**Background**

Installers of cameras, wireless access points and lighting put their network gear in shallow wall cabinets, often above head height. They want a rackmount PoE Ethernet switch that passes data and feeds the devices over the same cables. A failed power supply must not mean taking the switch out.

**Goals**

- 16 Gigabit RJ45 ports: eight to IEEE 802.3at (30 W) and eight to 802.3bt (90 W), all at full power at once with two supplies.
- At least 500 W for the ports with one supply; low-priority ports drop first.
- Four SFP+ uplinks, a console jack, a management jack, a reset button, and lamps readable from the front.
- Supplies changed from the rear in service, without tools. One pushed in upside down with 40 N must not reach its contacts.
- Factory cost of 280 euros at most with one supply; 250,000 euros at most for tools.

**Constraints**

- 8,000 a year.
- 19-inch rack, one unit: 44.45 mm pitch, 450 mm between the rails. At most 300 mm deep over handles, without cords. The cabinets leave 40 mm free beside the body.
- At most 4 kg with one supply, since one person lifts it overhead.
- Customers stock CRPS supplies: 185 x 73.5 x 40 mm, 54 V, 600 W, with their own cooling, latch and a 2 x 25 card edge.
- Ports to IEC 60603-7 and SFF-8432.
- Air at -10 to 45 °C, indoors, IP20. One failure in the cooling must not stop the switch.
- Powered ports stand 1500 V to the case and the data side.
- We are a network equipment maker with our own electronics assembly and test. We buy from moulders, die casters, machine shops, extruders, sheet-metal and press shops, platers, painters, cable makers and component distributors.

---

**What 960 W asks of a 44 mm box**

The ports need 8 x 30 + 8 x 90 = 960 W, which is 17.8 A at 54 V. I allow 45 W for what the board itself turns into heat. Two supplies give 1,200 W against 1,005 W. One gives 600 - 45 = 555 W for the ports, above the 500 W asked.

The board's 45 W must leave with the air. At a rise of 15 K that takes 45 / (1.2 x 1005 x 15) = 2.5 l/s. The supplies move their own air for their own losses.

I make the body 444 mm wide and 44 mm high. That leaves 3 mm a side between the rails and 0.45 mm within the rack pitch, so nothing may stand proud above or below. All screws and rivets in those faces are countersunk.

**Supplies beside the board, not behind it**

A supply is 40 mm high, so two can't be stacked. One choice is a full-width board in front of both. With 185 mm of supply and a 23 mm handle, a 300 mm depth leaves 92 mm, and the 14 mm socket cuts that to 78. A 32 mm jack and a 60 mm heat sink need 92 mm in line. The chips' warm air would also run into the supplies. So the supplies take the left rear at 85 mm pitch, and the board is an L. Its wide part lies beside them, and a strip 46 mm deep runs in front of them with the two sockets. The body is then 235 mm deep.

The supplies breathe through the front, so the ports must keep out of their way. Sixteen jacks in one row at 16.3 mm would take 261 mm. Two stacked 2 x 4 blocks take 133 mm. Console and management share one 2 x 1 stack, and the SFP+ ports stand two by two. Everything but the reset button and the vents is then to the right of x = 202.

**Getting a supply in, and only the right way up**

Each supply slides on the floor between bent steel guides 74.3 mm apart, with 0.4 mm of play a side. Ribs pressed into the lid hold it down with 0.6 mm of play. Two bridges raised from the floor stop its shell. The supply's own latch springs into a window in the guide, 12 mm from the rear face. The guide's wall is unbroken from the mouth to that window but for a 0.2 mm slit, so it can't click early.

The CRPS card lies low, centred 9.8 mm above the shell's underside. Upside down it would be about 31 mm above the case's underside. A bent steel key on the board puts a wing there in each bay, and the card meets it with the supply still 10 mm out. A rib in the socket at finger 10 keeps 12 V supplies out.

Springs on both sides of the supply press on the guides for earth. The guides therefore stay bare zinc, and each bay has an earth bolt with a toothed washer. The empty bay gets a snap-in plastic blank, so that exhaust air can't return through it.

**Air past three hot chips**

The switch chip gives 8 W and the two PHYs 4 W each. I stand them in a row across the air, under three identical extruded sinks. The pad on the switch chip drops 8 W x 0.001 / (5 x 0.016²) = 6 K.

Fans straight on the rear wall would draw from the whole case and pass the fins by. I put two 40 mm fans on a bulkhead inside a sheet hood that starts over the rear half of the sinks. Behind the bulkhead 33 mm stay free, so both fans share one honeycomb of 116 cells, about 2,400 mm².

The front is crowded. The slots at the right give only about 230 mm², and 2.5 l/s through them alone would run at 11 m/s. The cabinets leave room beside the body, so a third fan in the right wall blows in across the uplinks.

**Sheet, dies and the tool budget**

Case mass settles the sheet. Floor and lid in 0.8 mm steel weigh 2 x 444 x 235 x 0.8 mm³ x 7.85 g/cm³ = 1.3 kg. In 1.2 mm they would add 0.65 kg and break the 4 kg limit. Aluminium would be lighter, but the cost aim speaks for galvanised DX51D, whose cut edges and masked earth faces the zinc also protects.

The tray has by far the most holes and bends, and its die would be the largest tool of all. I have it turret-punched and folded on a brake, then powder-coated. That asks for corner reliefs, and collars and holes clear of the bends. The two rack ears are made the same way, from 1.5 mm sheet. The lid needs formed ribs and stepped tongues, so it earns a progressive die, as do the guides, key and hood. The cage pieces are 0.25 mm nickel silver, which springs and solders without plating, and are also made in dies. The blank is moulded in PC-ABS V0 and the light pipes in clear PC, with 45° mirrors that turn the light of LEDs on the board forward. The sinks are sawn from 6063, drilled and anodised.

The board is six-layer FR4 with 2 oz inner copper for the 17.8 A. A gap through all layers must part the 54 V side from the logic. Behind their pegs the jack shields stand 2 mm clear of the board for the same 1500 V. Jacks, connectors, sockets, chips, fans, supplies and fasteners are bought.

**Putting it together**

Thirteen standoffs are clinched into the tray, then the guides are riveted and bolted. The cage is built and soldered to the board with the jacks; pipes and sinks follow. The board goes in behind the front wall and slides forward into its windows. The key and the side fan come next, then the hood with its two fans. The lid's three tongues slide under the front flange, and eight M3 screws hold the rest. The ears follow, each on four M3 screws. Supply and blank go in last.

**Against the brief**

- Rack: met. The body is 444 x 44 mm, and with 1.5 mm of ear a side it takes 447 of the 450 mm between the rails. The ears reach 482.6 mm across, with slots 465.1 mm apart. One part serves both sides. It has a round window of 38.6 mm, since a closed plate would cover the side fan's grille. How far the body sags on its ears is to be tested. Depth: met, 259.5 mm from the cage's mouth to the handle.
- Mass: met, about 3.4 kg as an estimate, to be weighed. The specification carries the same 3.4 kg, since whoever lifts the switch overhead goes by it; 2.7 kg would be 0.7 kg too low.
- Port power: the supplies cover it, with 1,200 W for 1,005 W and 555 W from one. Copper heating and the shedding of ports are to be tested.
- Ports, jacks, reset and lamps: met in number and mouth sizes. How well the lamps read is to be tested. The ports' speed is missed so far: the fast data lanes still have to be routed on the board, as pairs of 100 ohms and matched length, and the model has no tracks.
- Tool-free change: met. The latch reaches 1.6 mm into the guide's window with the supply centred, and still 2 - 0.8 = 1.2 mm if it is pushed fully away. Guides 74.8 mm apart would let supplies slide more easily, but their 1.3 mm of play could leave the latch only 0.7 mm, and a tug on the cord could then drop a supply on someone below. How easily supplies slide with 0.8 mm is to be tested.
- Upside down: the card stops 10 mm short; the wing's strength at 40 N is to be tested.
- 45 °C, a cold start at -10 °C, and one fan stopped: to be tested. Each fan gives 7 l/s in free air, but a stopped one lets air back.
- 1500 V: to be tested. The 54 V side floats, so a single earth fault draws no current and goes unnoticed. The model has no insulation monitor; whether the board needs one must be settled before release.
- IP20: met with both bays filled, since no opening into the case lets a 12.5 mm ball in; an empty SFP+ port, 14 x 8.95 mm, comes nearest. An open bay isn't protected during a change; the buyer has yet to say whether that will do or the bays need flaps.
- Cost and tools: not costed. Steel sheet, the punched tray and three equal sinks serve them.

Two weak spots remain. The status lamps' round ends are 2 mm wide and stand 0.5 mm apart, as ends of 2.6 mm would run into one another. The tie between their legs starts at the second guide, since from the first it would meet the lowest mirror. But another tie still crosses all four guides, so a little light may cross over. Fans and board can be reached only with the lid off, and the side fan's screws only with the right ear off too.

design.py (build123d, millimetres) builds the pieces and their assembly, and ends with product, the parts list, where each made piece names the folder of its shop programs. Its other words: bodies: what moves as one, the first standing still; joins: how the copies of a body hold; joints: a tree, each at 0 in the pose drawn; after: joints that move first; stops: copies that meet at the end of a range; cables: drawn only; order: each copy with the way it comes from, and how far; show: about six seconds of the product at work; comes_out: pulls right out; flexes: a piece that bends as the hinge; bends: pressed aside as the other moves; yearly: how many are made in a year; spec: the ratings, loads, sizes and flows of such a product; turn: leaves its place by turning; tools: tool points with their payload. Part 1 of 2:

FILE: design.py
"""1U PoE Ethernet switch: 16 powered ports, four SFP+ uplinks, two hot-swap supply bays."""
from math import hypot, radians, sqrt, tan

from build123d import *

# Case: x runs from the left wall, y from the front wall, z from the underside
W, D, H = 444, 235, 44
T, BEND_R = 0.8, 0.65  # all steel sheet is galvanised, also under the paint
BEND = T + BEND_R
WALL_H = H - T  # sides and rear, on whose flanges the lid lies
LIP, FLANGE, SEAM, RELIEF = 16.5, 10, 0.5, 2.2
REAR_FLANGE_END = W - 70  # short of the corner, for the brake's punch
M3, COLLAR_H = 3, 1
EAR_HOLES = [(y, H / 2 + s * 12.5) for y in (8.5, 73.5) for s in (-1, 1)]
EAR_T, EAR_R, EAR_L, EAR_WINDOW = 1.5, 1.5, 80, 19.3  # the bend ends where the rail begins
RACK_W, RACK_X, RACK_Z, RACK_SLOT = 482.6, 465.1, 31.75, (10, 6.8)  # 19-inch panel: width, and its slots' spacing and size
SINK_DEPTH = 0.55  # of the countersinks for screws
LID_HEAD, FAN_HEAD = 5, 6.2
RIVET_D, RIVET_HOLE, RIVET_HEAD = 3, 3.1, 5

# Vents
VENT_H, VENT_W, VENT_PITCH, VENT_R, STUB = 5.6, 2.1, 26.1, 0.4, 3
VENT_Z = 38.4
VENT_BANDS = [(8.2, 8), (353.2, 4)]  # first V, number of Vs
STUB_OFF = (5.4, 10.1)  # a band's two ends, from its first and last V
COMB_X, COMB_Z, COMB_PITCH, COMB_AF, COMB_COLUMNS, COMB_ROWS = 346, 21.8, 6, 4.9, 17, 7
GRILLE_Y, GRILLE_PITCH, GRILLE_AF, GRILLE_HUB, GRILLE_RIM = 44, 5.8, 4.8, 10, 18.5

# Supply bays: CRPS, 185 x 73.5 x 40
PSU_L, PSU_W, PSU_H, PSU_Z = 185, 73.5, 40, T  # it slides on the floor
BAY_PITCH, GUIDE_W = 85, 10.7  # leaves a supply 0.8 of side play, so that its latch always holds
GUIDE_X = [6.3 + i * BAY_PITCH for i in range(3)]
BAY_X = [x + BAY_PITCH / 2 for x in GUIDE_X[:2]]
BAY_W = BAY_PITCH - GUIDE_W
GUIDE_Y, GUIDE_H, GUIDE_TAB_H = (76, 228), (14, 40), 39
RAIL_Z, RAIL_L, RAIL_GAP = (11.6, 31.6), 20, 0.2  # where the latch's barb runs, either way up
BOND_Y, BOND_EDGE, WASHER_T = 69, 6, 0.4
BONDS = [(x, BOND_Y) for x in GUIDE_X[1:]]  # an earth bolt in the guide to the right of each bay
ZINC_R = 0.8  # bend radius in sheet that stays unpainted
RIVET_Z = (7, 34)
RIVET_Y = (95, 205)  # in the floor
STOP_L, STOP_W, STOP_H = 16, 3, 2.4  # bridges raised from the floor, each a roof over its own opening
STOPS = [(x + s * 22, D - PSU_L - STOP_W / 2) for x in BAY_X for s in (-1, 1)]
CARD_W, CARD_L, CARD_T, CARD_Z, CARD_PITCH = 64, 10.5, 1.57, 9.8, 2.54  # 2 x 25 fingers
CODE_PIN, CODE_W = 10, 1.6  # a rib in place of this finger keeps 12 V supplies out
CODE_X = (CODE_PIN - 13) * CARD_PITCH
BAY_KEY_Y, WING_Y, WING_Z, WING_X = (23, 46), D - PSU_L - 0.5, (19, 37), 17.5
BAY_KEY_SCREWS = [(GUIDE_X[1], y) for y in (28, 41)]
SOCKET_W, SOCKET_L, SOCKET_H, SOCKET_Y, SOCKET_PEG = 72, 14, 9, D - PSU_L - 0.5, (34, -7)
PSU_FAN_X, INLET_X, INLET_Z = 14, -18, 23.5
LEAF_L, LEAF_T, LEAF_Z, BARB, BARB_L, LATCH_SWING = 55, 0.8, (10, 23), 2, 8, 3.5
LATCH_SEAT, LATCH_PLAY = 12, 0.7  # the window's edge in the guide, from the rear face
EARTH_Y, EARTH_Z, PRESS = -20, 6, 0.3  # the supply's earth springs, and how far springs are drawn into their mates

# Lid
LID_INSET, LID_EDGE = 0.5, 5.5
LID_SCREWS = [(x, y) for x in (LID_EDGE, W - LID_EDGE) for y in (22, 125, D - LID_EDGE)] + [(x, D - LID_EDGE) for x in (GUIDE_X[1], 216.5)]
RIB_X = [x + s * 17.5 for x in BAY_X for s in (-1, 1)]
RIB_Y, RIB_W, RIB_H = (33, 220), 8, 1.8
TONGUES = [(11, 81), (151, 202), (341, 433)]
TONGUE_ROOT, TONGUE_TIP, JOGGLE, JOGGLE_ANGLE, NOTCH = LIP + 3, LIP - 5, T + 0.3, 20, 1
LEDGES = [(left[1] + NOTCH, right[0] - NOTCH) for left, right in zip(TONGUES, TONGUES[1:])]
LEDGE_ROOT, LEDGE_TIP = LIP - 5, LIP + 5.5  # the step is a ramp between two reliefs, for the brake's die

# Blank
BLANK_WALL, BLANK_DEPTH, BLANK_PLAY, BLANK_RIM = 1.2, 6.8, 0.3, (78, 42.6)
BLANK_CUP = BAY_W - 2 * BLANK_PLAY, WALL_H - 2 * T - 2 * BLANK_PLAY
BLANK_CATCH, BLANK_BARB, BARB_SLOPE = -2 * T - 0.4, 0.8, 1.2  # behind the rear wall and the guide's tail
ARM_OFF, ARM_W, ARM_L, ARM_TAB, SLIT = 13, 5, 9, 7, 1
DRAFT = 1

# Main board
STANDOFF_H, STANDOFF_D, BOARD_T = 5, 5.4, 1.6
BOARD_TOP = STANDOFF_H + BOARD_T
BOARD_OUTLINE = [(12, 2), (370, 2), (370, 9), (412, 9), (412, 68), (420, 68), (420, 168), (184, 168), (184, 48), (12, 48)]  # cut back for the cage's fingers and the side fan
BOARD_SCREWS = [(20, 26), (196, 21), (269.5, 41), (347, 41), (406.5, 20), (413, 92), (191, 161)]
SCREW_HOLE, PEG_HOLE = 3.2, 2
CHIPS = [(COMB_X + s * 39, 128) for s in (1, 0, -1)]  # switch chip and two PHYs, before the rear fans
SWITCH_W, PHY_W, CHIP_H, PAD_W, PAD_T = 21, 17, 2.2, 16, 1
SINK_L, SINK_BASE, FIN_H, FIN_ROOT, FIN_TIP = 60, 3, 27, 1.6, 1.2
FIN_X = [s * (4.2 + i * 4.4) for s in (-1, 1) for i in range(4)]  # the pins stand in the middle gap
PIN_Y, SPRING_L = (-22, 22), 6
PINS = [(x, y + dy) for x, y in CHIPS for dy in PIN_Y]
SINK_Z = BOARD_TOP + CHIP_H + PAD_T

# Ports: RJ45 to IEC 60603-7
PLAY = 0.4  # a side, in the front wall's windows
BLOCK_X, CONSOLE_X, PORT_PITCH = (236, 306.4), 351.7, 16.3
BLOCK = (4, 66.6, 28, 2.6)  # columns, width, height, half the web between the rows
CONSOLE = (1, 17, 26, 2.15)
MOUTH_W, MOUTH_H, KEY_W, KEY_H, SLOT_W, SLOT_H = 11.9, 6.9, 6.3, 8.7, 4, 10.6
MOUTH_DEPTH = 10  # to the stop for the plug's nose
JACK_L, JACK_PEG_Y, SHIELD_T = 32, 7, 0.2
SHIELD_LIFT = 2  # behind its legs the shield stands clear of the board, for 1500 V
LENS_X, LENS_Z, LENS_W, LENS_H = 5.6, 8.9, 3.5, 1.8
RESET_X, RESET_Z, RESET_HOLE, RESET_D, RESET_TRAVEL = 197, 11, 4.4, 3.8, 0.25

# Light pipes
SLIT_Z, SLIT_W, SLIT_H = 37.4, 10.3, 2
PIPE_Y, PIPE_T, PIPE_GAP, POST_X, POST_Y = 36, 1.4, 1.5, PORT_PITCH, 42
PIPE_W, PIPE_OFF, PIPE_LEAD, TIE_Y, TIE_W = 4, 2.75, (0.8, 0.35), (8, 27), 1.6  # two guides behind each slit
LAMP_X, LAMP_Z, LAMP_PITCH, LAMP_D, LAMP_HOLE = 365, 9.3, 2.5, 2, 3.2  # holes a little wider, for the board's tolerance
LAMP_Y, LAMP_PEG_Y = [9 + i * 3 for i in range(4)], (5, 22)
PEG_D, PEG_HEAD, PEG_HEAD_H = 1.8, 3.2, 0.9  # heat-staked under the board

# SFP+ cage, 2 x 2, to SFF-8432: y runs from its mouth, z from the board
CAGE_X, CAGE_Y, CAGE_T, CAGE_R = 386.5, -1.5, 0.25, 0.25
SFP_W, SFP_H, SFP_STOP, SFP_CARD, BAND_H = 14, 8.95, 47.5, 44.5, 6.8
CAGE_W, CAGE_H = 2 * SFP_W + 3 * CAGE_T, 2 * SFP_H + BAND_H + 2 * CAGE_T
SFP_X = [s * (SFP_W + CAGE_T) / 2 for s in (-1, 1)]
BAND_Z = CAGE_T + SFP_H + BAND_H / 2
CAGE_L, PLATE_L = 56, 37
TAB_W, TAB_Y, TAB_PLAY, TAB_OUT, TAB_RAMP = 3, (11, 18, 25, 32), 0.1, 0.35, 1.2
CAGE_VENT_Y, CAGE_VENT_D = (19, 24, 38, 43, 48), 2.5
LEG_W, LEG_L, LEG_HOLE, LEG_Y = 1, 2.6, 1.3, (14.5, 28.5, 40, 50)
CAGE_PLAY, FINGER_W, FINGER_X, FINGER_Y, FINGER_L, FINGER_RISE = 0.65, 1.6, (-4, 0, 4), 0.7, 11, 3
LEAF_ROOT, LEAF_GAP, LEAF_R = 15, 0.3, 0.5  # of the latch tongues
PANEL_FINGER = [(10, 0), (9, 0), (2.1, CAGE_PLAY + PRESS), (1.2, 0.35)]  # from root to tip; it presses on the front wall's window
TONGUE_W, TONGUE_NOTCH, TONGUE_CATCH = 5.2, 0.8, 2.2  # an SFP's latch post stands 0.65 high, 2.5 behind the mouth
ARROW_X, ARROW = (2.3, 4.8), 2.1

# Fans: 40 x 20, holes 32 apart
FAN_S, FAN_T, FAN_P, FAN_BORE, FAN_HUB, FAN_Z = 40, 20, 32, 37.4, 22, 21.4
FAN_SCREWS = [(-FAN_P / 2, FAN_P / 2), (FAN_P / 2, -FAN_P / 2)]
DUCT_Y, DUCT_W, DUCT_L, DUCT_Z, DUCT_BORE, FAN_OFF = 200, 120, 75, (1.3, 43), 36, 22
FEET, FOOT_W, FOOT_L, FOOT_OFF = [(-65, BOARD_TOP), (-8, STANDOFF_H)], 12, 11, 6.5  # one pair on the board, one behind it
FOOT_SCREWS = [(COMB_X + s * (DUCT_W / 2 + FOOT_OFF), DUCT_Y + y, z + T) for y, z in FEET for s in (-1, 1)]
BOARD_HOLES = BOARD_SCREWS + BAY_KEY_SCREWS + [at[:2] for at in FOOT_SCREWS[:2]]
PAN_SCREWS = [(*at, BOARD_TOP) for at in BOARD_SCREWS] + [(*at, BOARD_TOP + T) for at in BAY_KEY_SCREWS] + FOOT_SCREWS
STANDOFFS = [at[:2] for at in PAN_SCREWS]
FAN_HEADERS = [(413, 74)] + [(COMB_X + s * (DUCT_W / 2 + 7.5), 158) for s in (-1, 1)]  # outside the duct
HEADER_PITCH, HEADER_H, LEAD_D, LEAD_Z, LEAD_Y, LEAD_SLOT = 2.54, 10, 1.1, 14, -26, (5, 21)

SIDES = (-1, 1)
UP = (Align.CENTER, Align.CENTER, Align.MIN)
CUT = Mode.SUBTRACT


def block(x, y, z, mode=Mode.ADD):
    """A box between two values on each axis."""
    with Locations((min(x), min(y), min(z))):
        Box(*(abs(b - a) for a, b in (x, y, z)), align=Align.MIN, mode=mode)


def about(size, middle=0):
    return middle - size / 2, middle + size / 2


def folded(plane, points, t=T, r=BEND_R):
    """The section of a bent sheet, from its middle line."""
    with BuildSketch(plane) as section:
        with BuildLine():
            FilletPolyline(*points, radius=r + t / 2)
        trace(line_width=t)
    return section.sketch


def tapped_collar():
    """An M3 collar, drawn inward from the outer face of the sheet."""
    with Locations((0, 0, -T - COLLAR_H)):
        Cylinder((M3 + T) / 2, COLLAR_H, align=UP)
    Hole(M3 / 2, T + COLLAR_H)


def screw_seat(head, t=T):
    CounterSinkHole(head / 2 - SINK_DEPTH, head / 2, t, 90)


def columns(count):
    return [(i - (count - 1) / 2) * PORT_PITCH for i in range(count)]


def vent_shapes():
    """Each slot of the chevron bands: its corners, and where along the front it stands."""
    h, w = VENT_H / 2, VENT_W
    vee = [(0, -h), (2 * h, h), (2 * h - w, h), (0, w - h), (w - 2 * h, h), (-2 * h, h)]
    slash = [(-h - w / 2, -h), (w / 2 - h, -h), (h + w / 2, h), (h - w / 2, h)]
    stub = [(-STUB, -h), (0, -h), (0, STUB - h)]
    flip = lambda points, sx, sz: [(sx * x, sz * z) for x, z in reversed(points)]
    row = lambda quarter, fewer: [x + (i + quarter / 4) * VENT_PITCH for x, n in VENT_BANDS for i in range(n - fewer)]
    (left, _), (right, _) = VENT_BANDS
    return [(vee, row(0, 0)), (slash, row(1, 0)), (flip(vee, 1, -1), row(2, 1)), (flip(slash, -1, 1), row(3, 1) + [right - VENT_PITCH / 4]),
            (flip(stub, -1, 1), [left - STUB_OFF[0], right - STUB_OFF[1]]), (stub, [x + (n - 1) * VENT_PITCH + STUB_OFF[1] for x, n in VENT_BANDS])]


def honeycomb():
    step = COMB_PITCH * sqrt(3) / 2
    return [(COMB_X + (i - (COMB_COLUMNS - 1 - j % 2) / 2) * COMB_PITCH, COMB_Z + (j - (COMB_ROWS - 1) / 2) * step)
            for j in range(COMB_ROWS) for i in range(COMB_COLUMNS - j % 2)]


def side_grille():
    """A honeycomb, trimmed to the ring that the fan's blades sweep."""
    cells = [(i * GRILLE_PITCH * sqrt(3) / 2, (j + i / 2) * GRILLE_PITCH) for i in range(-3, 4) for j in range(-3, 4)]
    with BuildSketch() as grille:
        with Locations([c for c in cells if GRILLE_HUB < hypot(*c) < GRILLE_RIM]):
            RegularPolygon(GRILLE_AF / 2, 6, major_radius=False)
        Circle(GRILLE_RIM, mode=Mode.INTERSECT)
        Circle(GRILLE_HUB, mode=CUT)
    return grille.sketch


def port_windows():
    """Middle and size of each window in the front wall."""
    jacks = [(x, BOARD_TOP + h / 2, w + 2 * PLAY, h + 2 * PLAY) for x, (_, w, h, _) in zip((*BLOCK_X, CONSOLE_X), (BLOCK, BLOCK, CONSOLE))]
    return jacks + [(CAGE_X, BOARD_TOP + CAGE_H / 2, CAGE_W + 2 * CAGE_PLAY, CAGE_H + 2 * CAGE_PLAY)]


def make_tray():
    m = T / 2
    rear, right = Plane((0, D, 0), (-1, 0, 0), (0, 1, 0)), Plane.YZ.offset(W)
    with BuildPart() as tray:
        # front, floor and rear, each wall with its top flange
        extrude(folded(Plane.YZ.offset(BEND), [(LIP, H - m), (m, H - m), (m, m), (D - m, m), (D - m, WALL_H - m), (D - FLANGE, WALL_H - m)]), W - 2 * BEND, dir=(1, 0, 0))
        for x0, x1 in LEDGES:  # between the lid's tongues the front flange steps down, and carries the lid
            block((x0 - NOTCH, x1 + NOTCH), (LEDGE_ROOT - NOTCH, LIP), (WALL_H, H), CUT)
            line = [(LEDGE_ROOT - NOTCH, H - m), (LEDGE_ROOT, H - m), (LIP, WALL_H - m), (LEDGE_TIP, WALL_H - m)]
            extrude(folded(Plane.YZ.offset(x0), line), x1 - x0, dir=(1, 0, 0))
        block((REAR_FLANGE_END, W), (D - FLANGE, D), (WALL_H - BEND, H), CUT)
        block((REAR_FLANGE_END + RELIEF, W - FLANGE - NOTCH), (D - T, D), (WALL_H - BEND, WALL_H))
        block((0, GUIDE_X[0] + GUIDE_W / 2), (D - FLANGE, D), (WALL_H - BEND, H), CUT)
        for x, s in ((0, 1), (W, -1)):  # the sides, the front wall's returns, and the reliefs where they meet
            side = [(x + s * inward, z) for inward, z in ((FLANGE, WALL_H - m), (m, WALL_H - m), (m, m), (RELIEF, m))]
            extrude(folded(Plane.XZ.offset(-D), side), D - LIP - SEAM, dir=(0, -1, 0))
            extrude(folded(Plane.XY, [(x + s * m, LIP), (x + s * m, m), (x + s * RELIEF, m)]), WALL_H, dir=(0, 0, 1))
            with Locations((x, 0, 0), (x, 0, H), (x, D, 0)):
                Box(2 * RELIEF, 2 * RELIEF, 2 * RELIEF, mode=CUT)
        for x in BAY_X:  # the bays' mouths, open to the lid
            block(about(BAY_W, x), (D - RELIEF, D), (0, H), CUT)
            block(about(BAY_W, x), (D - FLANGE, D), (H / 2, H), CUT)
        with BuildSketch(Plane.XZ):
            for corners, places in vent_shapes():
                with Locations([(x, VENT_Z) for x in places]):
                    Polygon(*corners, align=None)
            fillet(vertices(), VENT_R)
            for x, z, w, h in port_windows():
                with Locations((x, z)):
                    Rectangle(w, h)
            with Locations([(x + c, SLIT_Z) for x in BLOCK_X for c in columns(BLOCK[0])]):
                RectangleRounded(SLIT_W, SLIT_H, VENT_R)
            with Locations([(LAMP_X, LAMP_Z + i * LAMP_PITCH) for i in range(4)]):
                Circle(LAMP_HOLE / 2)
            with Locations((RESET_X, RESET_Z)):
                Circle(RESET_HOLE / 2)
        extrude(amount=-T, mode=CUT)
        with BuildSketch(rear):
            with Locations([(-x, z) for x, z in honeycomb()]):
                RegularPolygon(COMB_AF / 2, 6, major_radius=False, rotation=30)
        extrude(amount=-T, mode=CUT)
        with BuildSketch(right):
            with Locations((GRILLE_Y, FAN_Z)):
                add(side_grille())
        extrude(amount=-T, mode=CUT)
        with Locations([right.location * Pos(GRILLE_Y + y, FAN_Z + z) for y, z in FAN_SCREWS]):
            screw_seat(FAN_HEAD)
        with Locations(bond_places()):
            screw_seat(LID_HEAD)
        with Locations(rivet_places()):
            CounterSinkHole(RIVET_HOLE / 2, RIVET_HEAD / 2, T, 120)
        with Locations([Location((x, y, z), (0, turn, 0)) for x, turn in ((0, -90), (W, 90)) for y, z in EAR_HOLES] + [Pos(x, y, WALL_H) for x, y in LID_SCREWS]):
            tapped_collar()
        with Locations([(x, y, T) for x, y in STANDOFFS]):
            Hole(STANDOFF_D / 2, T)
        for x, y in STOPS:  # the supplies' stops
            block(about(STOP_L, x), about(STOP_W, y), (0, T), CUT)
            arch = [(x - STOP_L / 2, 0), (x - STOP_L / 2 + STOP_H, STOP_H), (x + STOP_L / 2 - STOP_H, STOP_H), (x + STOP_L / 2, 0)]
            with BuildSketch(Plane.XZ.offset(-y)):
                Polygon(*arch, *[(u, z + T) for u, z in reversed(arch)], align=None)
            extrude(amount=STOP_W / 2, both=True)
    return tray.part


def rivet_places():
    return [Location((x, D, z), (-90, 0, 0)) for x in GUIDE_X for z in RIVET_Z] + [Location((x, y, 0), (180, 0, 0)) for x in GUIDE_X for y in RIVET_Y]


def bond_places():
    return [Location((x, y, 0), (180, 0, 0)) for x, y in BONDS]


def make_lid():
    m, ramp = T / 2, JOGGLE / tan(radians(JOGGLE_ANGLE))
    with BuildPart() as lid:
        block((LID_INSET, W - LID_INSET), (LIP + SEAM, D), (0, T))
        for x0, x1 in TONGUES:  # they step down under the front flange
            block((x0 - NOTCH, x1 + NOTCH), (LIP, TONGUE_ROOT + NOTCH), (0, T), CUT)
            line = [(TONGUE_ROOT + NOTCH, m), (TONGUE_ROOT, m), (TONGUE_ROOT - ramp, m - JOGGLE), (TONGUE_TIP, m - JOGGLE)]
            extrude(folded(Plane.YZ.offset(x0), line), x1 - x0, dir=(1, 0, 0))
        for z, mode in ((0, Mode.ADD), (T, CUT)):  # sunk ribs, which guide the supplies from above
            with BuildSketch(Plane.XY.offset(z)):
                with Locations([(x, sum(RIB_Y) / 2) for x in RIB_X]):
                    SlotOverall(RIB_Y[1] - RIB_Y[0], RIB_W, rotation=90)
            extrude(amount=-RIB_H, taper=45, mode=mode)
        with Locations([(x, y, T) for x, y in LID_SCREWS]):
            screw_seat(LID_HEAD)
    return lid.part


def make_rack_ear():
    """Serves either side, turned over; its round window leaves the side fan's grille open"""
    m = EAR_T / 2
    with BuildPart() as ear:
        extrude(folded(Plane.XY, [(m, EAR_L), (m, m), ((RACK_W - W) / 2, m)], EAR_T, EAR_R), H / 2, both=True)
        with Locations(Location((EAR_T, GRILLE_Y, 0), (0, 90, 0))):
            Hole(EAR_WINDOW, EAR_T)
        with Locations([Location((EAR_T, y, z - H / 2), (0, 90, 0)) for y, z in EAR_HOLES]):
            screw_seat(LID_HEAD, EAR_T)
        with BuildSketch(Plane.XZ):
            with Locations([((RACK_X - W) / 2, s * RACK_Z / 2) for s in SIDES]):
                SlotOverall(*RACK_SLOT)
        extrude(amount=-EAR_T, mode=CUT)
    return ear.part


def make_guide():
    """A channel on the floor, its tail bent up behind the rear wall, its nose bolted down for earth; the tall side has the latch's window"""
    m, web, rear = T / 2, GUIDE_W - 2 * (T + ZINC_R), D - T
    y0, y1 = (y - rear for y in GUIDE_Y)
    side, (low, tall), seat = (GUIDE_W - T) / 2, GUIDE_H, T - LATCH_SEAT
    with BuildPart() as guide:
        extrude(folded(Plane.XZ.offset(-y0), [(-side, RAIL_Z[1] - T), (-side, m), (side, m), (side, tall)], r=ZINC_R), y1 - y0, dir=(0, 1, 0))
        block((-GUIDE_W, 0), (y0, y1 - RAIL_L), (low, tall), CUT)
        chamfer(guide.edges().filter_by(Axis.X).group_by(Axis.Z)[-1], 3)
        for s in SIDES:  # the sides run on to the tail, so that the barb finds no gap; the blank catches above and below
            block(about(T, s * side), (y1, -T - RAIL_GAP), [z - T for z in RAIL_Z])
        block((0, GUIDE_W), (seat - BARB_L - 3, seat), [z + PSU_Z - T + s * LATCH_PLAY for z, s in zip(LEAF_Z, SIDES)], CUT)
        extrude(folded(Plane.YZ, [(BOND_Y - BOND_EDGE - rear, m), (-m, m), (-m, GUIDE_TAB_H - T)], r=ZINC_R), web / 2, both=True)
        block(about(GUIDE_W), (-T, 0), (RELIEF + T, GUIDE_TAB_H - T))
        with Locations([Location((0, 0, z - T), (-90, 0, 0)) for z in RIVET_Z] + [Pos(0, y - rear, T) for y in (*RIVET_Y, BOND_Y)]):
            Hole(SCREW_HOLE / 2, T)
    return guide.part

def make_bay_key():
    """Stands on the board between the sockets; a wing in each bay stops the card of a supply that is upside down"""
    m, side, (y0, y1) = T / 2, (GUIDE_W - T) / 2, BAY_KEY_Y
    low, top = (z - BOARD_TOP for z in WING_Z)
    with BuildPart() as key:
        extrude(folded(Plane.XZ.offset(-y0), [(-side, top), (-side, m), (side, m), (side, top)], r=ZINC_R), y1 - y0, dir=(0, 1, 0))
        chamfer(key.edges().filter_by(Axis.X).group_by(Axis.Z)[-1].group_by(Axis.Y)[0], top - low)
        for s in SIDES:
            extrude(folded(Plane.XY.offset(low), [(s * side, y1), (s * side, WING_Y - m), (s * WING_X, WING_Y - m)], r=ZINC_R), top - low, dir=(0, 0, 1))
        with Locations([(0, y, T) for _, y in BAY_KEY_SCREWS]):
            Hole(SCREW_HOLE / 2 + 0.1, T)
    return key.part

def make_air_duct():
    """A hood from the heat sinks to the honeycomb; its bulkhead, at y = 0, carries the rear fans"""
    m, bend, side, reach = T / 2, T + ZINC_R, DUCT_W / 2, D - T - SEAM - DUCT_Y
    low, top = DUCT_Z
    end, (slot_w, slot_top) = T - bend - NOTCH, LEAD_SLOT
    with BuildPart() as duct:
        extrude(folded(Plane.XZ.offset(-reach), [(m - side, low), (m - side, top - m), (side - m, top - m), (side - m, low)], r=ZINC_R), reach + DUCT_L, dir=(0, -1, 0))
        block(about(DUCT_W), (end, reach), (top - bend - NOTCH, top), CUT)
        block(about(DUCT_W), (-DUCT_L, -FAN_T), (low, BOARD_TOP + 1), CUT)  # over the board
        with BuildSketch(Plane.YZ):  # the fans' leads slip in from below
            with Locations((LEAD_Y, 0)):
                SlotOverall(2 * slot_top, slot_w, rotation=90)
        extrude(amount=side, both=True, mode=CUT)
        extrude(folded(Plane.YZ, [(end, top - m), (m, top - m), (m, low)], r=ZINC_R), side - bend, both=True)
        for s in SIDES:  # behind the bulkhead the sides rise to the rear flange
            block(about(T, s * (side - m)), (T, reach), (top - bend - NOTCH, top - T))
        for y, z in FEET:
            knee = z + bend + NOTCH
            block(about(DUCT_W), about(FOOT_W + 2 * NOTCH, y), (low, knee), CUT)
            for s in SIDES:
                line = [(s * (side - m), knee), (s * (side - m), z + m), (s * (side + FOOT_L), z + m)]
                extrude(folded(Plane.XZ.offset(-y), line, r=ZINC_R), FOOT_W / 2, both=True)
        with Locations([(x - COMB_X, y - DUCT_Y, z) for x, y, z in FOOT_SCREWS]):
            Hole(SCREW_HOLE / 2 + 0.1, T)
        with Locations([Location((s * FAN_OFF, T, FAN_Z), (-90, 0, 0)) for s in SIDES]):
            Hole(DUCT_BORE / 2, T)
            with Locations(FAN_SCREWS):
                screw_seat(FAN_HEAD)
    return duct.part


def make_blank():
    """A shallow cup in the spare bay; z points out of the rear wall."""
    (w, h), catch, tip = BLANK_CUP, BLANK_CATCH, BAY_W / 2 + BLANK_BARB
    with BuildPart() as blank:
        with BuildSketch():
            RectangleRounded(w, h, 1.5)
        extrude(amount=-BLANK_DEPTH, taper=DRAFT)
        with BuildSketch():
            RectangleRounded(*BLANK_RIM, 1)
        extrude(amount=BLANK_WALL)
        with BuildSketch(Plane.XY.offset(BLANK_WALL)):
            RectangleRounded(w - 2 * BLANK_WALL, h - 2 * BLANK_WALL, 0.6)
        extrude(amount=-BLANK_DEPTH, taper=DRAFT, mode=CUT)
        for y in (-ARM_OFF, ARM_OFF):  # two snap arms with finger tabs, and two fixed hooks opposite
            block((-BLANK_RIM[0], -w / 2), about(ARM_W, y), (0, BLANK_WALL), CUT)
            for s in SIDES:
                block((-BLANK_RIM[0], ARM_L - w / 2), about(SLIT, y + s * (ARM_W + SLIT) / 2), (-BLANK_DEPTH, BLANK_WALL), CUT)
            with BuildSketch(Plane.XY.offset(BLANK_WALL)):
                with Locations(((BLANK_WALL - w) / 2, y)):
                    Rectangle(BLANK_WALL, ARM_W)
            extrude(amount=ARM_TAB - BLANK_WALL, taper=DRAFT)
            with BuildSketch(Plane.XZ.offset(-y)):
                for s, drop in ((-1, BARB_SLOPE), (1, 0)):  # a barb rises as its arm bends, so its catch slopes away
                    barb = [(w / 2 - 0.5, catch), (w / 2 - 0.5, catch - 4.4), (tip, catch - drop - 0.6), (tip, catch - drop), (BAY_W / 2, catch)]
                    Polygon(*[(s * x, z) for x, z in barb][::s], align=None)
            extrude(amount=ARM_W / 2, both=True)
    return blank.part


def jack_pegs(jack):
    return [(s * (jack[1] / 2 - 2.5), JACK_PEG_Y) for s in SIDES]


def cage_legs():
    return [(CAGE_X + s * (CAGE_W - CAGE_T) / 2, CAGE_Y + y) for s in (-1, 0, 1) for y in LEG_Y]


def plain_holes():
    """The board's unplated holes, by diameter."""
    pegs = [(x + dx, y) for x, jack in zip((*BLOCK_X, CONSOLE_X), (BLOCK, BLOCK, CONSOLE)) for dx, y in jack_pegs(jack)]
    pegs += [(x + s * SOCKET_PEG[0], SOCKET_Y + SOCKET_PEG[1]) for x in BAY_X for s in SIDES]
    pegs += [(x + s * POST_X, POST_Y) for x in BLOCK_X for s in SIDES] + [(LAMP_X, y) for y in LAMP_PEG_Y]
    return {PEG_HOLE: pegs, SCREW_HOLE: PINS}


def make_board():
    with BuildPart() as board:
        with BuildSketch():
            Polygon(*BOARD_OUTLINE, align=None)
            fillet(vertices(), 1)
            for d, places in (*plain_holes().items(), (SCREW_HOLE, BOARD_HOLES), (LEG_HOLE, cage_legs())):
                with Locations(places):
                    Circle(d / 2, mode=CUT)
        extrude(amount=BOARD_T)
    return board.part


def sink_profile():
    points = []
    for x in sorted(FIN_X, reverse=True):
        points += [(x + FIN_ROOT / 2, SINK_BASE), (x + FIN_TIP / 2, SINK_BASE + FIN_H), (x - FIN_TIP / 2, SINK_BASE + FIN_H), (x - FIN_ROOT / 2, SINK_BASE)]
    with BuildSketch() as profile:
        Polygon((points[0][0], 0), *points[1:-1], (points[-1][0], 0), align=None)
        fillet(vertices(), 0.5)
    return profile.sketch


def make_heat_sink():
    """An extrusion with its fins along the air's way"""
    with BuildPart() as sink:
        extrude(Plane.XZ * sink_profile(), SINK_L / 2, both=True)
        with Locations([(0, y, SINK_BASE) for y in PIN_Y]):
            Hole(SCREW_HOLE / 2)
    return sink.part


def peg(staked):
    """Hangs from z = 0 through the board; its end is melted down into a head."""
    end = (PEG_HEAD / 2, PEG_HEAD_H) if staked else (PEG_D / 2, PEG_HEAD_H * (PEG_HEAD / PEG_D) ** 2)
    with Locations((0, 0, -BOARD_T)):
        Cylinder(PEG_D / 2, BOARD_T, align=UP)
        Cylinder(*end, rotation=(180, 0, 0), align=UP)


def pipe_guides():
    """Left in each slit the lower port's guide, right the upper port's."""
    return [x + s * PIPE_OFF for x in columns(BLOCK[0]) for s in SIDES]


def make_poe_pipe(staked=True):
    """Eight light guides that rise behind a port block and run over it; z = 0 is their underside."""
    drop, back, (lead, rise) = SLIT_Z - PIPE_T / 2 - BOARD_TOP, PIPE_Y + 1, PIPE_LEAD
    with BuildPart() as pipe:
        with BuildSketch(*[Plane.YZ.offset(x) for x in pipe_guides()]):  # from a tapered tip to a mirror at 45 degrees
            Polygon((0, rise), (lead, 0), (back, 0), (back - PIPE_T, PIPE_T), (lead, PIPE_T), (0, PIPE_T - rise), align=None)
        extrude(amount=PIPE_W / 2, both=True)
        with BuildSketch():
            with Locations([(x, PIPE_Y) for x in pipe_guides()]):
                Rectangle(PIPE_W, 2 * (back - PIPE_Y))
        extrude(amount=PIPE_GAP - drop, taper=DRAFT * 0.7)
        for y in TIE_Y:  # narrow ties, away from the mirrors
            block(about(2 * max(pipe_guides())), about(TIE_W, y), (0, PIPE_T))
        for s in SIDES:  # arms to the posts, and feet that stand on the port block and set the tips' height
            block(about(3.6, s * POST_X), (TIE_Y[1], POST_Y + 2), (0, PIPE_T))
            block(about(TIE_W, s * POST_X), about(TIE_W, TIE_Y[0]), (BLOCK[2] - drop, 0))
        with Locations([(s * POST_X, POST_Y, -drop) for s in SIDES]):  # posts
            Cone(1.4, 1.7, drop, align=UP)
            peg(staked)
    return pipe.part


def make_status_pipe(staked=True):
    """Four nested light guides on a foot; z = 0 is the board's top."""
    half, thick, face = 0.75, 2, T + 0.2
    with BuildPart() as pipe:
        with BuildSketch(Plane.YZ):
            for i, y in enumerate(LAMP_Y):
                z = LAMP_Z + i * LAMP_PITCH - BOARD_TOP
                Polygon((face, z + half), (face, z - half), (y - half, z - half), (y - half, PIPE_GAP - 0.3), (y + half, PIPE_GAP - 0.3),
                        (y + half, z - half), (y - half, z + half), align=None)
            with Locations((face, 0)):  # foot
                Polygon((LAMP_PEG_Y[0] - 2.5, 0), (LAMP_PEG_Y[0] + 0.5, 0), (LAMP_PEG_Y[0] + 0.5, 2.4), (LAMP_PEG_Y[0] - 2.5, 2.4), align=None)
            with Locations((LAMP_PEG_Y[1], 0)):
                Polygon((-1.5, 0), (1.5, 0), (1.5, 4), (LAMP_Y[-1] - LAMP_PEG_Y[1], 4), (LAMP_Y[-1] - LAMP_PEG_Y[1], 2), (-1.5, 2), align=None)
        extrude(amount=thick / 2, both=True)
        block(about(1.2), about(TIE_W, LAMP_PEG_Y[0]), (2, LAMP_Z + 3 * LAMP_PITCH - BOARD_TOP))  # ties across all four
        block(about(1.2), (LAMP_Y[1], LAMP_Y[-1]), (2, 3.2))  # clear of the lowest mirror
        with BuildSketch(Plane.XZ):
            with Locations([(0, LAMP_Z + i * LAMP_PITCH - BOARD_TOP) for i in range(4)]):
                Circle(LAMP_D / 2)
        extrude(amount=-face - 1)
        with Locations([(0, y) for y in LAMP_PEG_Y]):
            peg(staked)
    return pipe.part


def make_leaf(width, line):
    with BuildPart() as leaf:
        extrude(folded(Plane.YZ, line, CAGE_T, LEAF_R), width / 2, both=True)
    return leaf.part


def leaves(places, width, front, line):
    """Springs of the cage, cut free as far as "front" and bent along a line; z points out of the sheet's middle."""
    leaf = make_leaf(width, line)
    with Locations(places):
        block(about(width + 2 * LEAF_GAP), (front, line[0][0]), about(CAGE_T), CUT)
        add(leaf)


def make_cage_shell():
    t, m, side, top = CAGE_T, CAGE_T / 2, (CAGE_W - CAGE_T) / 2, CAGE_H - CAGE_T / 2
    slot = lambda y: about(TAB_W + 2 * TAB_PLAY, y)
    with BuildPart() as shell:
        extrude(folded(Plane.XZ, [(-side, 0), (-side, top), (side, top), (side, 0)], t, CAGE_R), CAGE_L - 1, dir=(0, 1, 0))
        extrude(folded(Plane.YZ, [(CAGE_L - 1, top), (CAGE_L + m, top), (CAGE_L + m, 0)], t, CAGE_R), CAGE_W / 2 - t - CAGE_R, both=True)
        for s in SIDES:
            for y in LEG_Y:
                block(about(t, s * side), about(LEG_W, y), (-LEG_L, 0))
        for y in TAB_Y:  # slots for the tabs of divider, separator and floor
            block(about(t + 2 * TAB_PLAY), slot(y), about(t, top), CUT)
            for z in (BAND_Z - (BAND_H - t) / 2, BAND_Z + (BAND_H - t) / 2, m):
                block(about(CAGE_W), slot(y), about(t + TAB_PLAY, z), CUT)
        with Locations([Pos(x, y, CAGE_H) for x in SFP_X for y in CAGE_VENT_Y]):
            Hole(CAGE_VENT_D / 2, t)
        with Locations([Location((0, y, BAND_Z + dz), (0, 90, 0)) for y in CAGE_VENT_Y for dz in (-8, 0, 8)]):
            Cylinder(CAGE_VENT_D / 2, CAGE_W, mode=CUT)
        roof = [Pos(x + dx, 0, top) for x in SFP_X for dx in FINGER_X]
        walls = [Location((s * side, 0, BAND_Z + dz), (0, s * 90, 0)) for s in SIDES for dz in (-10, -6, 6, 10)]
        leaves(roof + walls, FINGER_W, FINGER_Y, PANEL_FINGER)
    return shell.part


def make_cage_floor(fingers=True):
    with BuildPart() as floor:
        block(about(CAGE_W - 2 * CAGE_T), (0, PLATE_L), (0, CAGE_T))
        for y in TAB_Y:
            block(about(CAGE_W + 2 * TAB_PLAY), about(TAB_W, y), (0, CAGE_T))
        with Locations([(0, y, CAGE_T) for y in LEG_Y if y < PLATE_L]):  # for the divider's legs
            Hole(LEG_W / 2 + 0.25)
        leaves([Location((x + dx, 0, CAGE_T / 2), (0, 180, 0)) for x in SFP_X for dx in FINGER_X if dx], FINGER_W, FINGER_Y, PANEL_FINGER)
        if fingers:  # the middle ones press the lower modules up against their latches
            along = (Align.CENTER, Align.MIN, Align.CENTER)
            with Locations([(x, FINGER_Y, CAGE_T / 2) for x in SFP_X]):
                Box(FINGER_W, FINGER_L, CAGE_T, align=along, mode=CUT)
                Box(FINGER_W, FINGER_L, CAGE_T, align=along, rotation=(FINGER_RISE, 0, 0))
    return floor.part


def make_cage_divider():
    t = about(CAGE_T)
    with BuildPart() as divider:
        block(t, (0, CAGE_L - 1), (CAGE_T, CAGE_H - CAGE_T))
        block(t, (PLATE_L + 0.5, CAGE_L - 1), (0, CAGE_T))
        block(t, (0, 2), about(BAND_H + TAB_PLAY, BAND_Z), CUT)  # the separator's face passes here
        for y in TAB_Y:
            block(t, about(TAB_W, y), (CAGE_H - CAGE_T, CAGE_H))
        for y in LEG_Y:
            block(t, about(LEG_W, y), (-LEG_L, CAGE_T))
        with Locations([Location((0, y, BAND_Z), (0, 90, 0)) for y in (15, 25, 42)]):
            Cylinder(1.5, 1, mode=CUT)
    return divider.part


def make_cage_separator():
    """A U between the two rows, with the lamps' arrows in its face and a latch tongue for each port."""
    t, half = CAGE_T, (BAND_H - CAGE_T) / 2
    edge, tip = CAGE_W / 2 - t - 0.05, CAGE_W / 2 + TAB_OUT
    ports = [Location((x, 0, s * half), (0, 90 - s * 90, 0)) for x in SFP_X for s in SIDES]
    with BuildPart() as separator:
        extrude(folded(Plane.YZ, [(PLATE_L, half), (t / 2, half), (t / 2, -half), (PLATE_L, -half)], t, CAGE_R), edge, both=True)
        with BuildSketch(*[Plane.XY.offset(s * half) for s in SIDES]):  # tabs, whose ramps spread the shell's sides on the way in
            with Locations([(0, y - TAB_W / 2) for y in TAB_Y]):
                Polygon((-tip, 0), (tip, 0), (tip, TAB_W - TAB_RAMP), (edge, TAB_W), (-edge, TAB_W), (-tip, TAB_W - TAB_RAMP), align=None)
        extrude(amount=t / 2, both=True)
        with Locations(ports):  # the module's post passes through a notch and rides over the tongue's lip
            block(about(TONGUE_W + 2 * LEAF_GAP), (0, 1), (t / 2 - TONGUE_NOTCH, t), CUT)
        leaves(ports, TONGUE_W, 0, [(LEAF_ROOT, 0), (7, 0), (1.7, PRESS), (0.8, -0.15)])
        with BuildSketch():
            with Locations((0, 2)):
                Rectangle(t + 2 * TAB_PLAY, PLATE_L, align=(Align.CENTER, Align.MIN))  # straddles the divider
            with Locations([(x, TONGUE_CATCH) for x in SFP_X]):
                Polygon((-1.55, 0), (1.55, 0), (1.55, 1.2), (0, 3.6), (-1.55, 1.2), align=None)
        extrude(amount=BAND_H, both=True, mode=CUT)
        with BuildSketch(Plane.XZ):
            for s in SIDES:
                for i, dx in enumerate((-ARROW_X[1], -ARROW_X[0], ARROW_X[0], ARROW_X[1])):
                    with Locations(Location((s * (SFP_X[1] + dx), 0), 180 * (i % 2))):
                        Polygon((-ARROW / 2, -ARROW / 2), (ARROW / 2, -ARROW / 2), (0, ARROW / 2), align=None)
        extrude(amount=-t, mode=CUT)
    return separator.part


# Bought parts

def make_sfp_connector():
    """Two 20-contact sockets one above the other, with the light guides for the arrows."""
    nose, card = 5.4, 2.9
    with BuildPart() as connector:
        block(about(13), (SFP_STOP, CAGE_L - 0.5), (0, CAGE_H - 1))
        block(about(11.2), (PLATE_L + 1.5, SFP_STOP), about(BAND_H + 2 * nose, BAND_Z))
        for s in SIDES:
            block(about(9.4), (PLATE_L, SFP_CARD), about(1.1, BAND_Z + s * (BAND_H / 2 + card)), CUT)
            for dx in ARROW_X:
                block(about(ARROW - 0.5, s * dx), (CAGE_T + 0.2, PLATE_L + 1.5), about(ARROW, BAND_Z))
    return connector.part


def jack_ports(jack):
    """A place for each port: y runs into the jack, z from its contacts toward its latch."""
    count, _, h, web = jack
    return [Location((x, 0, h / 2 + s * web), (0, 90 - s * 90, 0)) for x in columns(count) for s in SIDES]


def jack_lenses(jack, side):
    """The lamps at one side of the ports; the console port has none."""
    count, _, h, web = jack
    return [Pos(x + side * LENS_X, 0, h / 2 + s * (web + LENS_Z)) for x in columns(count) for s in (SIDES if count > 1 else [-1])]


def cut_ports(jack, mouth):
    with Locations(jack_ports(jack)):
        block(about(mouth), (0, MOUTH_DEPTH), (0, MOUTH_H), CUT)
        block(about(KEY_W), (0, MOUTH_DEPTH), (0, KEY_H), CUT)
        block(about(SLOT_W), (0, MOUTH_DEPTH), (0, SLOT_H), CUT)
        block(about(KEY_W), (1.5, MOUTH_DEPTH), (0, SLOT_H), CUT)  # the plug's latch locks behind these ledges
    with Locations(jack_lenses(jack, -1) + jack_lenses(jack, 1)):
        block(about(LENS_W), (0, 3), about(LENS_H), CUT)


def make_jack_finger():
    """Folded back from the shield's front edge; the window presses it down."""
    crest = PLAY + PRESS
    with BuildPart() as finger:
        with BuildSketch(Plane.YZ):
            Polygon((0, 0), (SHIELD_T, 0), (T, crest - SHIELD_T), (4, crest), (4, crest + SHIELD_T), (T, crest), (0, SHIELD_T), align=None)
        extrude(amount=1.2, both=True)
    return finger.part


def make_jack_shield(jack):
    count, w, h, _ = jack
    t = SHIELD_T
    sides = [Location((s * w / 2, 0, z), (0, s * 90, 0)) for s in SIDES for z in (h / 4, 3 * h / 4)]
    top = [Pos(x + s * LENS_X, 0, h) for x in columns(count) for s in SIDES]
    finger = make_jack_finger()
    with BuildPart() as shield:
        block(about(w), (0, JACK_L), (0, h))
        block(about(w - 2 * t), (t, JACK_L - t), (0, h - t), CUT)
        block(about(w), (JACK_PEG_Y, JACK_L), (0, SHIELD_LIFT), CUT)
        cut_ports(jack, MOUTH_W + 0.7)
        with Locations(jack_ports(jack)):  # tabs that touch the plug's screen
            for s in SIDES:
                block((s * MOUTH_W / 2, s * (MOUTH_W / 2 + 0.5)), (0, 4), about(2.6, MOUTH_H / 2))
        with Locations(sides + top):
            add(finger)
    return shield.part


def make_jack_housing(jack):
    _, w, h, _ = jack
    with BuildPart() as housing:
        block(about(w - 2 * SHIELD_T), (SHIELD_T, JACK_L - SHIELD_T), (0, h - SHIELD_T))
        cut_ports(jack, MOUTH_W)
        add(make_jack_shield(jack), mode=CUT)
        with Locations([(x, y, -BOARD_T) for x, y in jack_pegs(jack)]):
            Cylinder(PEG_HOLE / 2 - 0.05, BOARD_T, align=UP)
    return housing.part


def make_jack_contacts():
    """Eight springs at 1.02 on their carrier."""
    with BuildPart() as contacts:
        with BuildSketch(*[Plane.YZ.offset((i - 3.5) * 1.02) for i in range(8)]):
            Polygon((2, 0), (2.8, 0), (MOUTH_DEPTH - 0.5, 2.6), (MOUTH_DEPTH - 0.5, 2.9), align=None)
        extrude(amount=0.2, both=True)
        block(about(8), (2, 3), (0, 0.15))
    return contacts.part


def make_lens():
    with BuildPart() as lens:
        block(about(LENS_W), (0, 3), about(LENS_H))
    return lens.part


def make_socket():
    """Right-angle card-edge socket for a CRPS supply; y = 0 is its mouth"""
    mouth = Plane.XZ.shift_origin((0, 0, PSU_Z + CARD_Z - BOARD_TOP))
    with BuildPart() as socket:
        block(about(SOCKET_W), (-SOCKET_L, 0), (0, SOCKET_H))
        with BuildSketch(mouth):
            Rectangle(CARD_W + 0.6, CARD_T + 0.9)  # the contacts' springs take up the height
        extrude(amount=CARD_L + 0.5, mode=CUT)
        chamfer(socket.faces().sort_by(Axis.Y)[-1].inner_wires()[0].edges(), 1.5)
        block(about(CODE_W, CODE_X), (-SOCKET_L, -2), (0, SOCKET_H))
        with Locations([(s * SOCKET_PEG[0], SOCKET_PEG[1], -BOARD_T) for s in SIDES]):
            Cylinder(PEG_HOLE / 2 - 0.05, BOARD_T, align=UP)
    return socket.part


def supply_face(x=0, z=0, y=0):
    """A plane on the supply's outer end; its x runs against the supply's."""
    return Plane((x, y, z), (-1, 0, 0), (0, 1, 0))

def make_supply():
    """The shell of a CRPS unit; y = 0 is its outer face, z = 0 its underside."""
    side, fan = -PSU_W / 2, supply_face(PSU_FAN_X, PSU_H / 2)
    with BuildPart() as supply:
        block(about(PSU_W), (-PSU_L, 0), (0, PSU_H))
        chamfer(supply.edges().filter_by(Axis.Z).group_by(Axis.Y)[0], 1.5)  # lead-in
        chamfer(supply.edges().filter_by(Axis.Y), 0.5)
        block(about(FAN_S - 2, PSU_FAN_X), (-1 - FAN_T, -1), about(FAN_S - 2, PSU_H / 2), CUT)
        with BuildSketch(fan):
            Circle(18.3)
            Circle(9.5, mode=CUT)
            with PolarLocations(14, 4, 30):
                Rectangle(16, 1.6, rotation=35, mode=CUT)
        extrude(amount=-1, mode=CUT)
        with BuildSketch(fan):  # the fan's screws
            with GridLocations(FAN_P, FAN_P, 2, 2):
                Circle(2.8)
        extrude(amount=1.8, taper=15)
        with BuildSketch(fan.offset(1.8)):
            with GridLocations(FAN_P, FAN_P, 2, 2):
                Rectangle(2.8, 0.7)
                Rectangle(0.7, 2.8)
        extrude(amount=-1, mode=CUT)
        block(about(20, INLET_X), (-18, 0), about(28, INLET_Z), CUT)
        for s in SIDES:  # the lugs that hold the inlet
            block(about(5, INLET_X + s * 7), (0, 1.5), (PSU_H - 0.8, PSU_H))
        with Locations([supply_face(INLET_X - 1.5 + dx, 4.2) for dx in (-11, 0, 11)]):  # two lamps, and the cord retainer's hole
            Hole(2.2, 3)
        with BuildSketch(Plane.XY.offset(LEAF_Z[0] - 0.3)):  # room for the latch
            Polygon((side, -LEAF_L), (side + LEAF_T, -LEAF_L), (side + LEAF_T + LEAF_L * tan(radians(LATCH_SWING)), 0), (side, 0), align=None)
        extrude(amount=LEAF_Z[1] - LEAF_Z[0] + 0.6, mode=CUT)
        with BuildSketch(Plane.XZ.offset(PSU_L)):  # intake
            with Locations((0, 27)), GridLocations(6, 6, 11, 4):
                Rectangle(5, 5)
        extrude(amount=-3, mode=CUT)
    return supply.part


def make_supply_card():
    with BuildPart() as card:
        block(about(CARD_W), (-PSU_L - CARD_L, -PSU_L), about(CARD_T, CARD_Z))
        chamfer(card.faces().sort_by(Axis.Y)[0].edges(), 0.5)
        block(about(CODE_W + 0.9, CODE_X), (-PSU_L - CARD_L, -PSU_L - 1.5), about(CARD_T, CARD_Z), CUT)
    return card.part


def make_supply_fan():
    """Frame and rotor as one piece"""
    with BuildPart() as fan:
        block(about(FAN_S - 2, PSU_FAN_X), (-1 - FAN_T, -1), about(FAN_S - 2, PSU_H / 2))
        with BuildSketch(supply_face(PSU_FAN_X, PSU_H / 2, -1)):
            Circle(18)
            Circle(9.5, mode=CUT)
            with PolarLocations(14, 5):
                Rectangle(14, 2, rotation=30, mode=CUT)
        extrude(amount=2 - FAN_T, mode=CUT)
    return fan.part


def make_inlet():
    """IEC 60320 C14, on its side: a recess of 24.25 x 16.3."""
    face = supply_face(INLET_X, INLET_Z)
    with BuildPart() as inlet:
        block(about(20, INLET_X), (-18, 0), about(28, INLET_Z))
        with BuildSketch(face):
            RectangleRounded(23, 31, 1)
        extrude(amount=2)
        with BuildSketch(face.offset(2)):
            Rectangle(16.3, 24.25)
            chamfer(vertices().group_by(Axis.X)[-1], 4)
        extrude(amount=-17, mode=CUT)
    return inlet.part


def make_inlet_pin(length):
    with BuildPart() as pin:
        block(about(4), (0, length), about(2))
        chamfer(pin.faces().sort_by(Axis.Y)[-1].edges(), 0.6)
    return pin.part


def make_supply_lamp():
    with BuildPart() as lamp:
        Cylinder(2.2, 3.5, align=UP)
        chamfer(lamp.edges().sort_by(Axis.Z)[-1], 0.5)
    return lamp.part


def make_supply_handle():
    half, reach = 18.5, 22
    with BuildPart() as handle:
        line = [(PSU_FAN_X + s * half, y) for s, y in ((-1, 0), (-1, reach), (1, reach), (1, 0))]
        extrude(folded(Plane.XY.offset(PSU_H / 2), line, 2, 1.5), 3.2, both=True)
    return handle.part


def make_supply_latch():
    """The leaf spring along the supply's side, with its barb"""
    catch = -LATCH_SEAT - LATCH_PLAY
    with BuildPart() as latch:
        with BuildSketch(Plane.XY.offset(LEAF_Z[0])):
            with Locations((-PSU_W / 2, 0)):
                Polygon((0, -LEAF_L), (LEAF_T, -LEAF_L), (LEAF_T, 0.5), (0, 0.5), (0, catch), (-BARB, catch), (-BARB, catch - 1), (0, catch - BARB_L), align=None)
        extrude(amount=LEAF_Z[1] - LEAF_Z[0])
    return latch.part


def make_earth_spring():
    """An arch on the supply's side, x = 0, that presses on the bare guide"""
    t = 0.2
    with BuildPart() as spring:
        extrude(folded(Plane.XY, [(t / 2, -10), (t / 2, -8), ((BAY_W - PSU_W - t) / 2 + PRESS, 0), (t / 2, 8), (t / 2, 10)], t, 2), 2.5, both=True)
    return spring.part


def make_latch_grip():
    with BuildPart() as grip:
        block((-PSU_W / 2, 3 - PSU_W / 2), (0.5, 19), (7.5, 25))
        fillet(grip.edges().filter_by(Axis.X).group_by(Axis.Y)[-1], 2.5)
        fillet(grip.faces().filter_by(Axis.X).edges(), 0.5)
        with Locations(Location((3 - PSU_W / 2, 8, 16), (0, 90, 0))):
            Hole(2.5, 0.8)
    return grip.part


def make_fan_frame():
    """The outlet lies on z = 0; air flows toward -z."""
    strut = 2.5
    with BuildPart() as frame:
        with BuildSketch():
            RectangleRounded(FAN_S, FAN_S, 3.4)
            with GridLocations(FAN_P, FAN_P, 2, 2):
                Circle(1.75, mode=CUT)
            Circle(FAN_BORE / 2, mode=CUT)
        extrude(amount=FAN_T)
        Cylinder(FAN_HUB / 2, strut, align=UP)
        with PolarLocations((FAN_HUB + FAN_BORE) / 4, 3):
            Box((FAN_BORE - FAN_HUB) / 2 + 1, 2.5, strut, align=UP)
    return frame.part


def make_fan_rotor():
    low, high = 2.8, FAN_T - 0.5
    with BuildPart() as rotor:
        with Locations((0, 0, (low + high) / 2)):
            with PolarLocations(14.5, 7):
                Box(10, 0.8, 16, rotation=(-35, 0, 0))
            Cylinder(FAN_BORE / 2 - 0.6, high - low, mode=Mode.INTERSECT)
            Cylinder(FAN_HUB / 2, high - low)
    return rotor.part


def make_reset_switch():
    """Right-angle tactile switch; z = 0 is its button's axis."""
    with BuildPart() as body:
        block(about(7.4), (3, 9), (BOARD_TOP - RESET_Z, 3.2))
        with Locations(Plane.XZ.offset(-3)):
            Hole(RESET_D / 2 + 0.05, 1 + RESET_TRAVEL)
    return body.part


def make_reset_button():
    with BuildPart() as button:
        with BuildSketch(Plane.XZ.offset(-4)):
            Circle(RESET_D / 2)
        extrude(amount=4.6)
        fillet(button.edges().sort_by(Axis.Y)[0], 0.4)
    return button.part


def make_slab(width, height):
    with BuildPart() as slab:
        Box(width, width, height, align=UP)
    return slab.part


def make_turned(*outline):
    with BuildPart() as part:
        with BuildSketch(Plane.XZ):
            Polygon(*outline, align=None)
        revolve()
    return part.part


def make_standoff():
    """Its hexagonal head, which sinks flush into the floor, is drawn round"""
    barrel, head = STANDOFF_D / 2, STANDOFF_D / 2 + 0.04
    return make_turned((M3 / 2, 0), (head, 0), (head, T), (barrel, T), (barrel, STANDOFF_H), (M3 / 2, STANDOFF_H))


def make_toothed_washer():
    """DIN 6797 A 3.2, pressed flat."""
    with BuildPart() as washer:
        with BuildSketch():
            Circle(3)
            Circle(SCREW_HOLE / 2, mode=CUT)
            with PolarLocations(3, 6):
                Rectangle(1.4, 1.2, mode=CUT)
        extrude(amount=WASHER_T)
    return washer.part


def make_nut():
    with BuildPart() as nut:
        with BuildSketch():
            RegularPolygon(5.5 / 2, 6, major_radius=False)
            Circle(M3 / 2, mode=CUT)
        extrude(amount=2.4)
    return nut.part


def make_push_pin():
    """Its split barb is drawn solid"""
    top = SINK_Z + SINK_BASE + SPRING_L - STANDOFF_H
    return make_turned((0, -3), (1, -3), (2, 0), (1.5, 0), (1.5, top), (3, top), (3, top + 1.5), (0, top + 1.5))


def make_rivet():
    r, bore, sink, back = RIVET_D / 2, 0.8, (RIVET_HEAD - RIVET_D) / 2 * tan(radians(30)), -2 * T
    return make_turned((bore, 0), (bore, back - 3), (r, back - 3), (2.2, back - 1), (2.2, back), (r, back), (r, -sink), (RIVET_HEAD / 2, 0))


def make_screw(d, length, head, pan=False):
    """Cross-recess screw; countersunk heads are undercut for thin sheet."""
    r, top = d / 2, 2.4 if pan else 0
    under = [(r, 0), (head / 2, 0), (head / 2, 1.1), (head / 3, top)] if pan else [(r, 0.1 - T), (head / 2 + 0.1 - T, 0.1 - T), (head / 2, 0)]
    with BuildPart() as screw:
        add(make_turned((0, -length), (r - 0.3, -length), (r, 0.3 - length), *under, (0, top)))
        with BuildSketch(Plane.XY.offset(top)):
            Rectangle(0.55 * head, 0.7)
            Rectangle(0.7, 0.55 * head)
        extrude(amount=-1.2, mode=CUT)
    return screw.part


EARS = [Location((0, 0, H / 2), (0, 180, 0)), Pos(W, 0, H / 2)]
CAGE = Pos(CAGE_X, CAGE_Y, BOARD_TOP)
SUPPLY = Pos(BAY_X[0], D, PSU_Z)
JACKS = [(Pos(x, 0, BOARD_TOP), jack) for x, jack in zip((*BLOCK_X, CONSOLE_X), (BLOCK, BLOCK, CONSOLE))]
FANS = [Location((W - T - FAN_T, GRILLE_Y, FAN_Z), (0, 90, 0))] + [Location((COMB_X + s * FAN_OFF, DUCT_Y, FAN_Z), (90, 0, 0)) for s in SIDES]
FAN_SCREW_PLACES = [Location((W, GRILLE_Y + y, FAN_Z + z), (0, 90, 0)) for y, z in FAN_SCREWS]
FAN_SCREW_PLACES += [Location((COMB_X + s * FAN_OFF, DUCT_Y + T, FAN_Z), (-90, 0, 0)) * Pos(at) for s in SIDES for at in FAN_SCREWS]
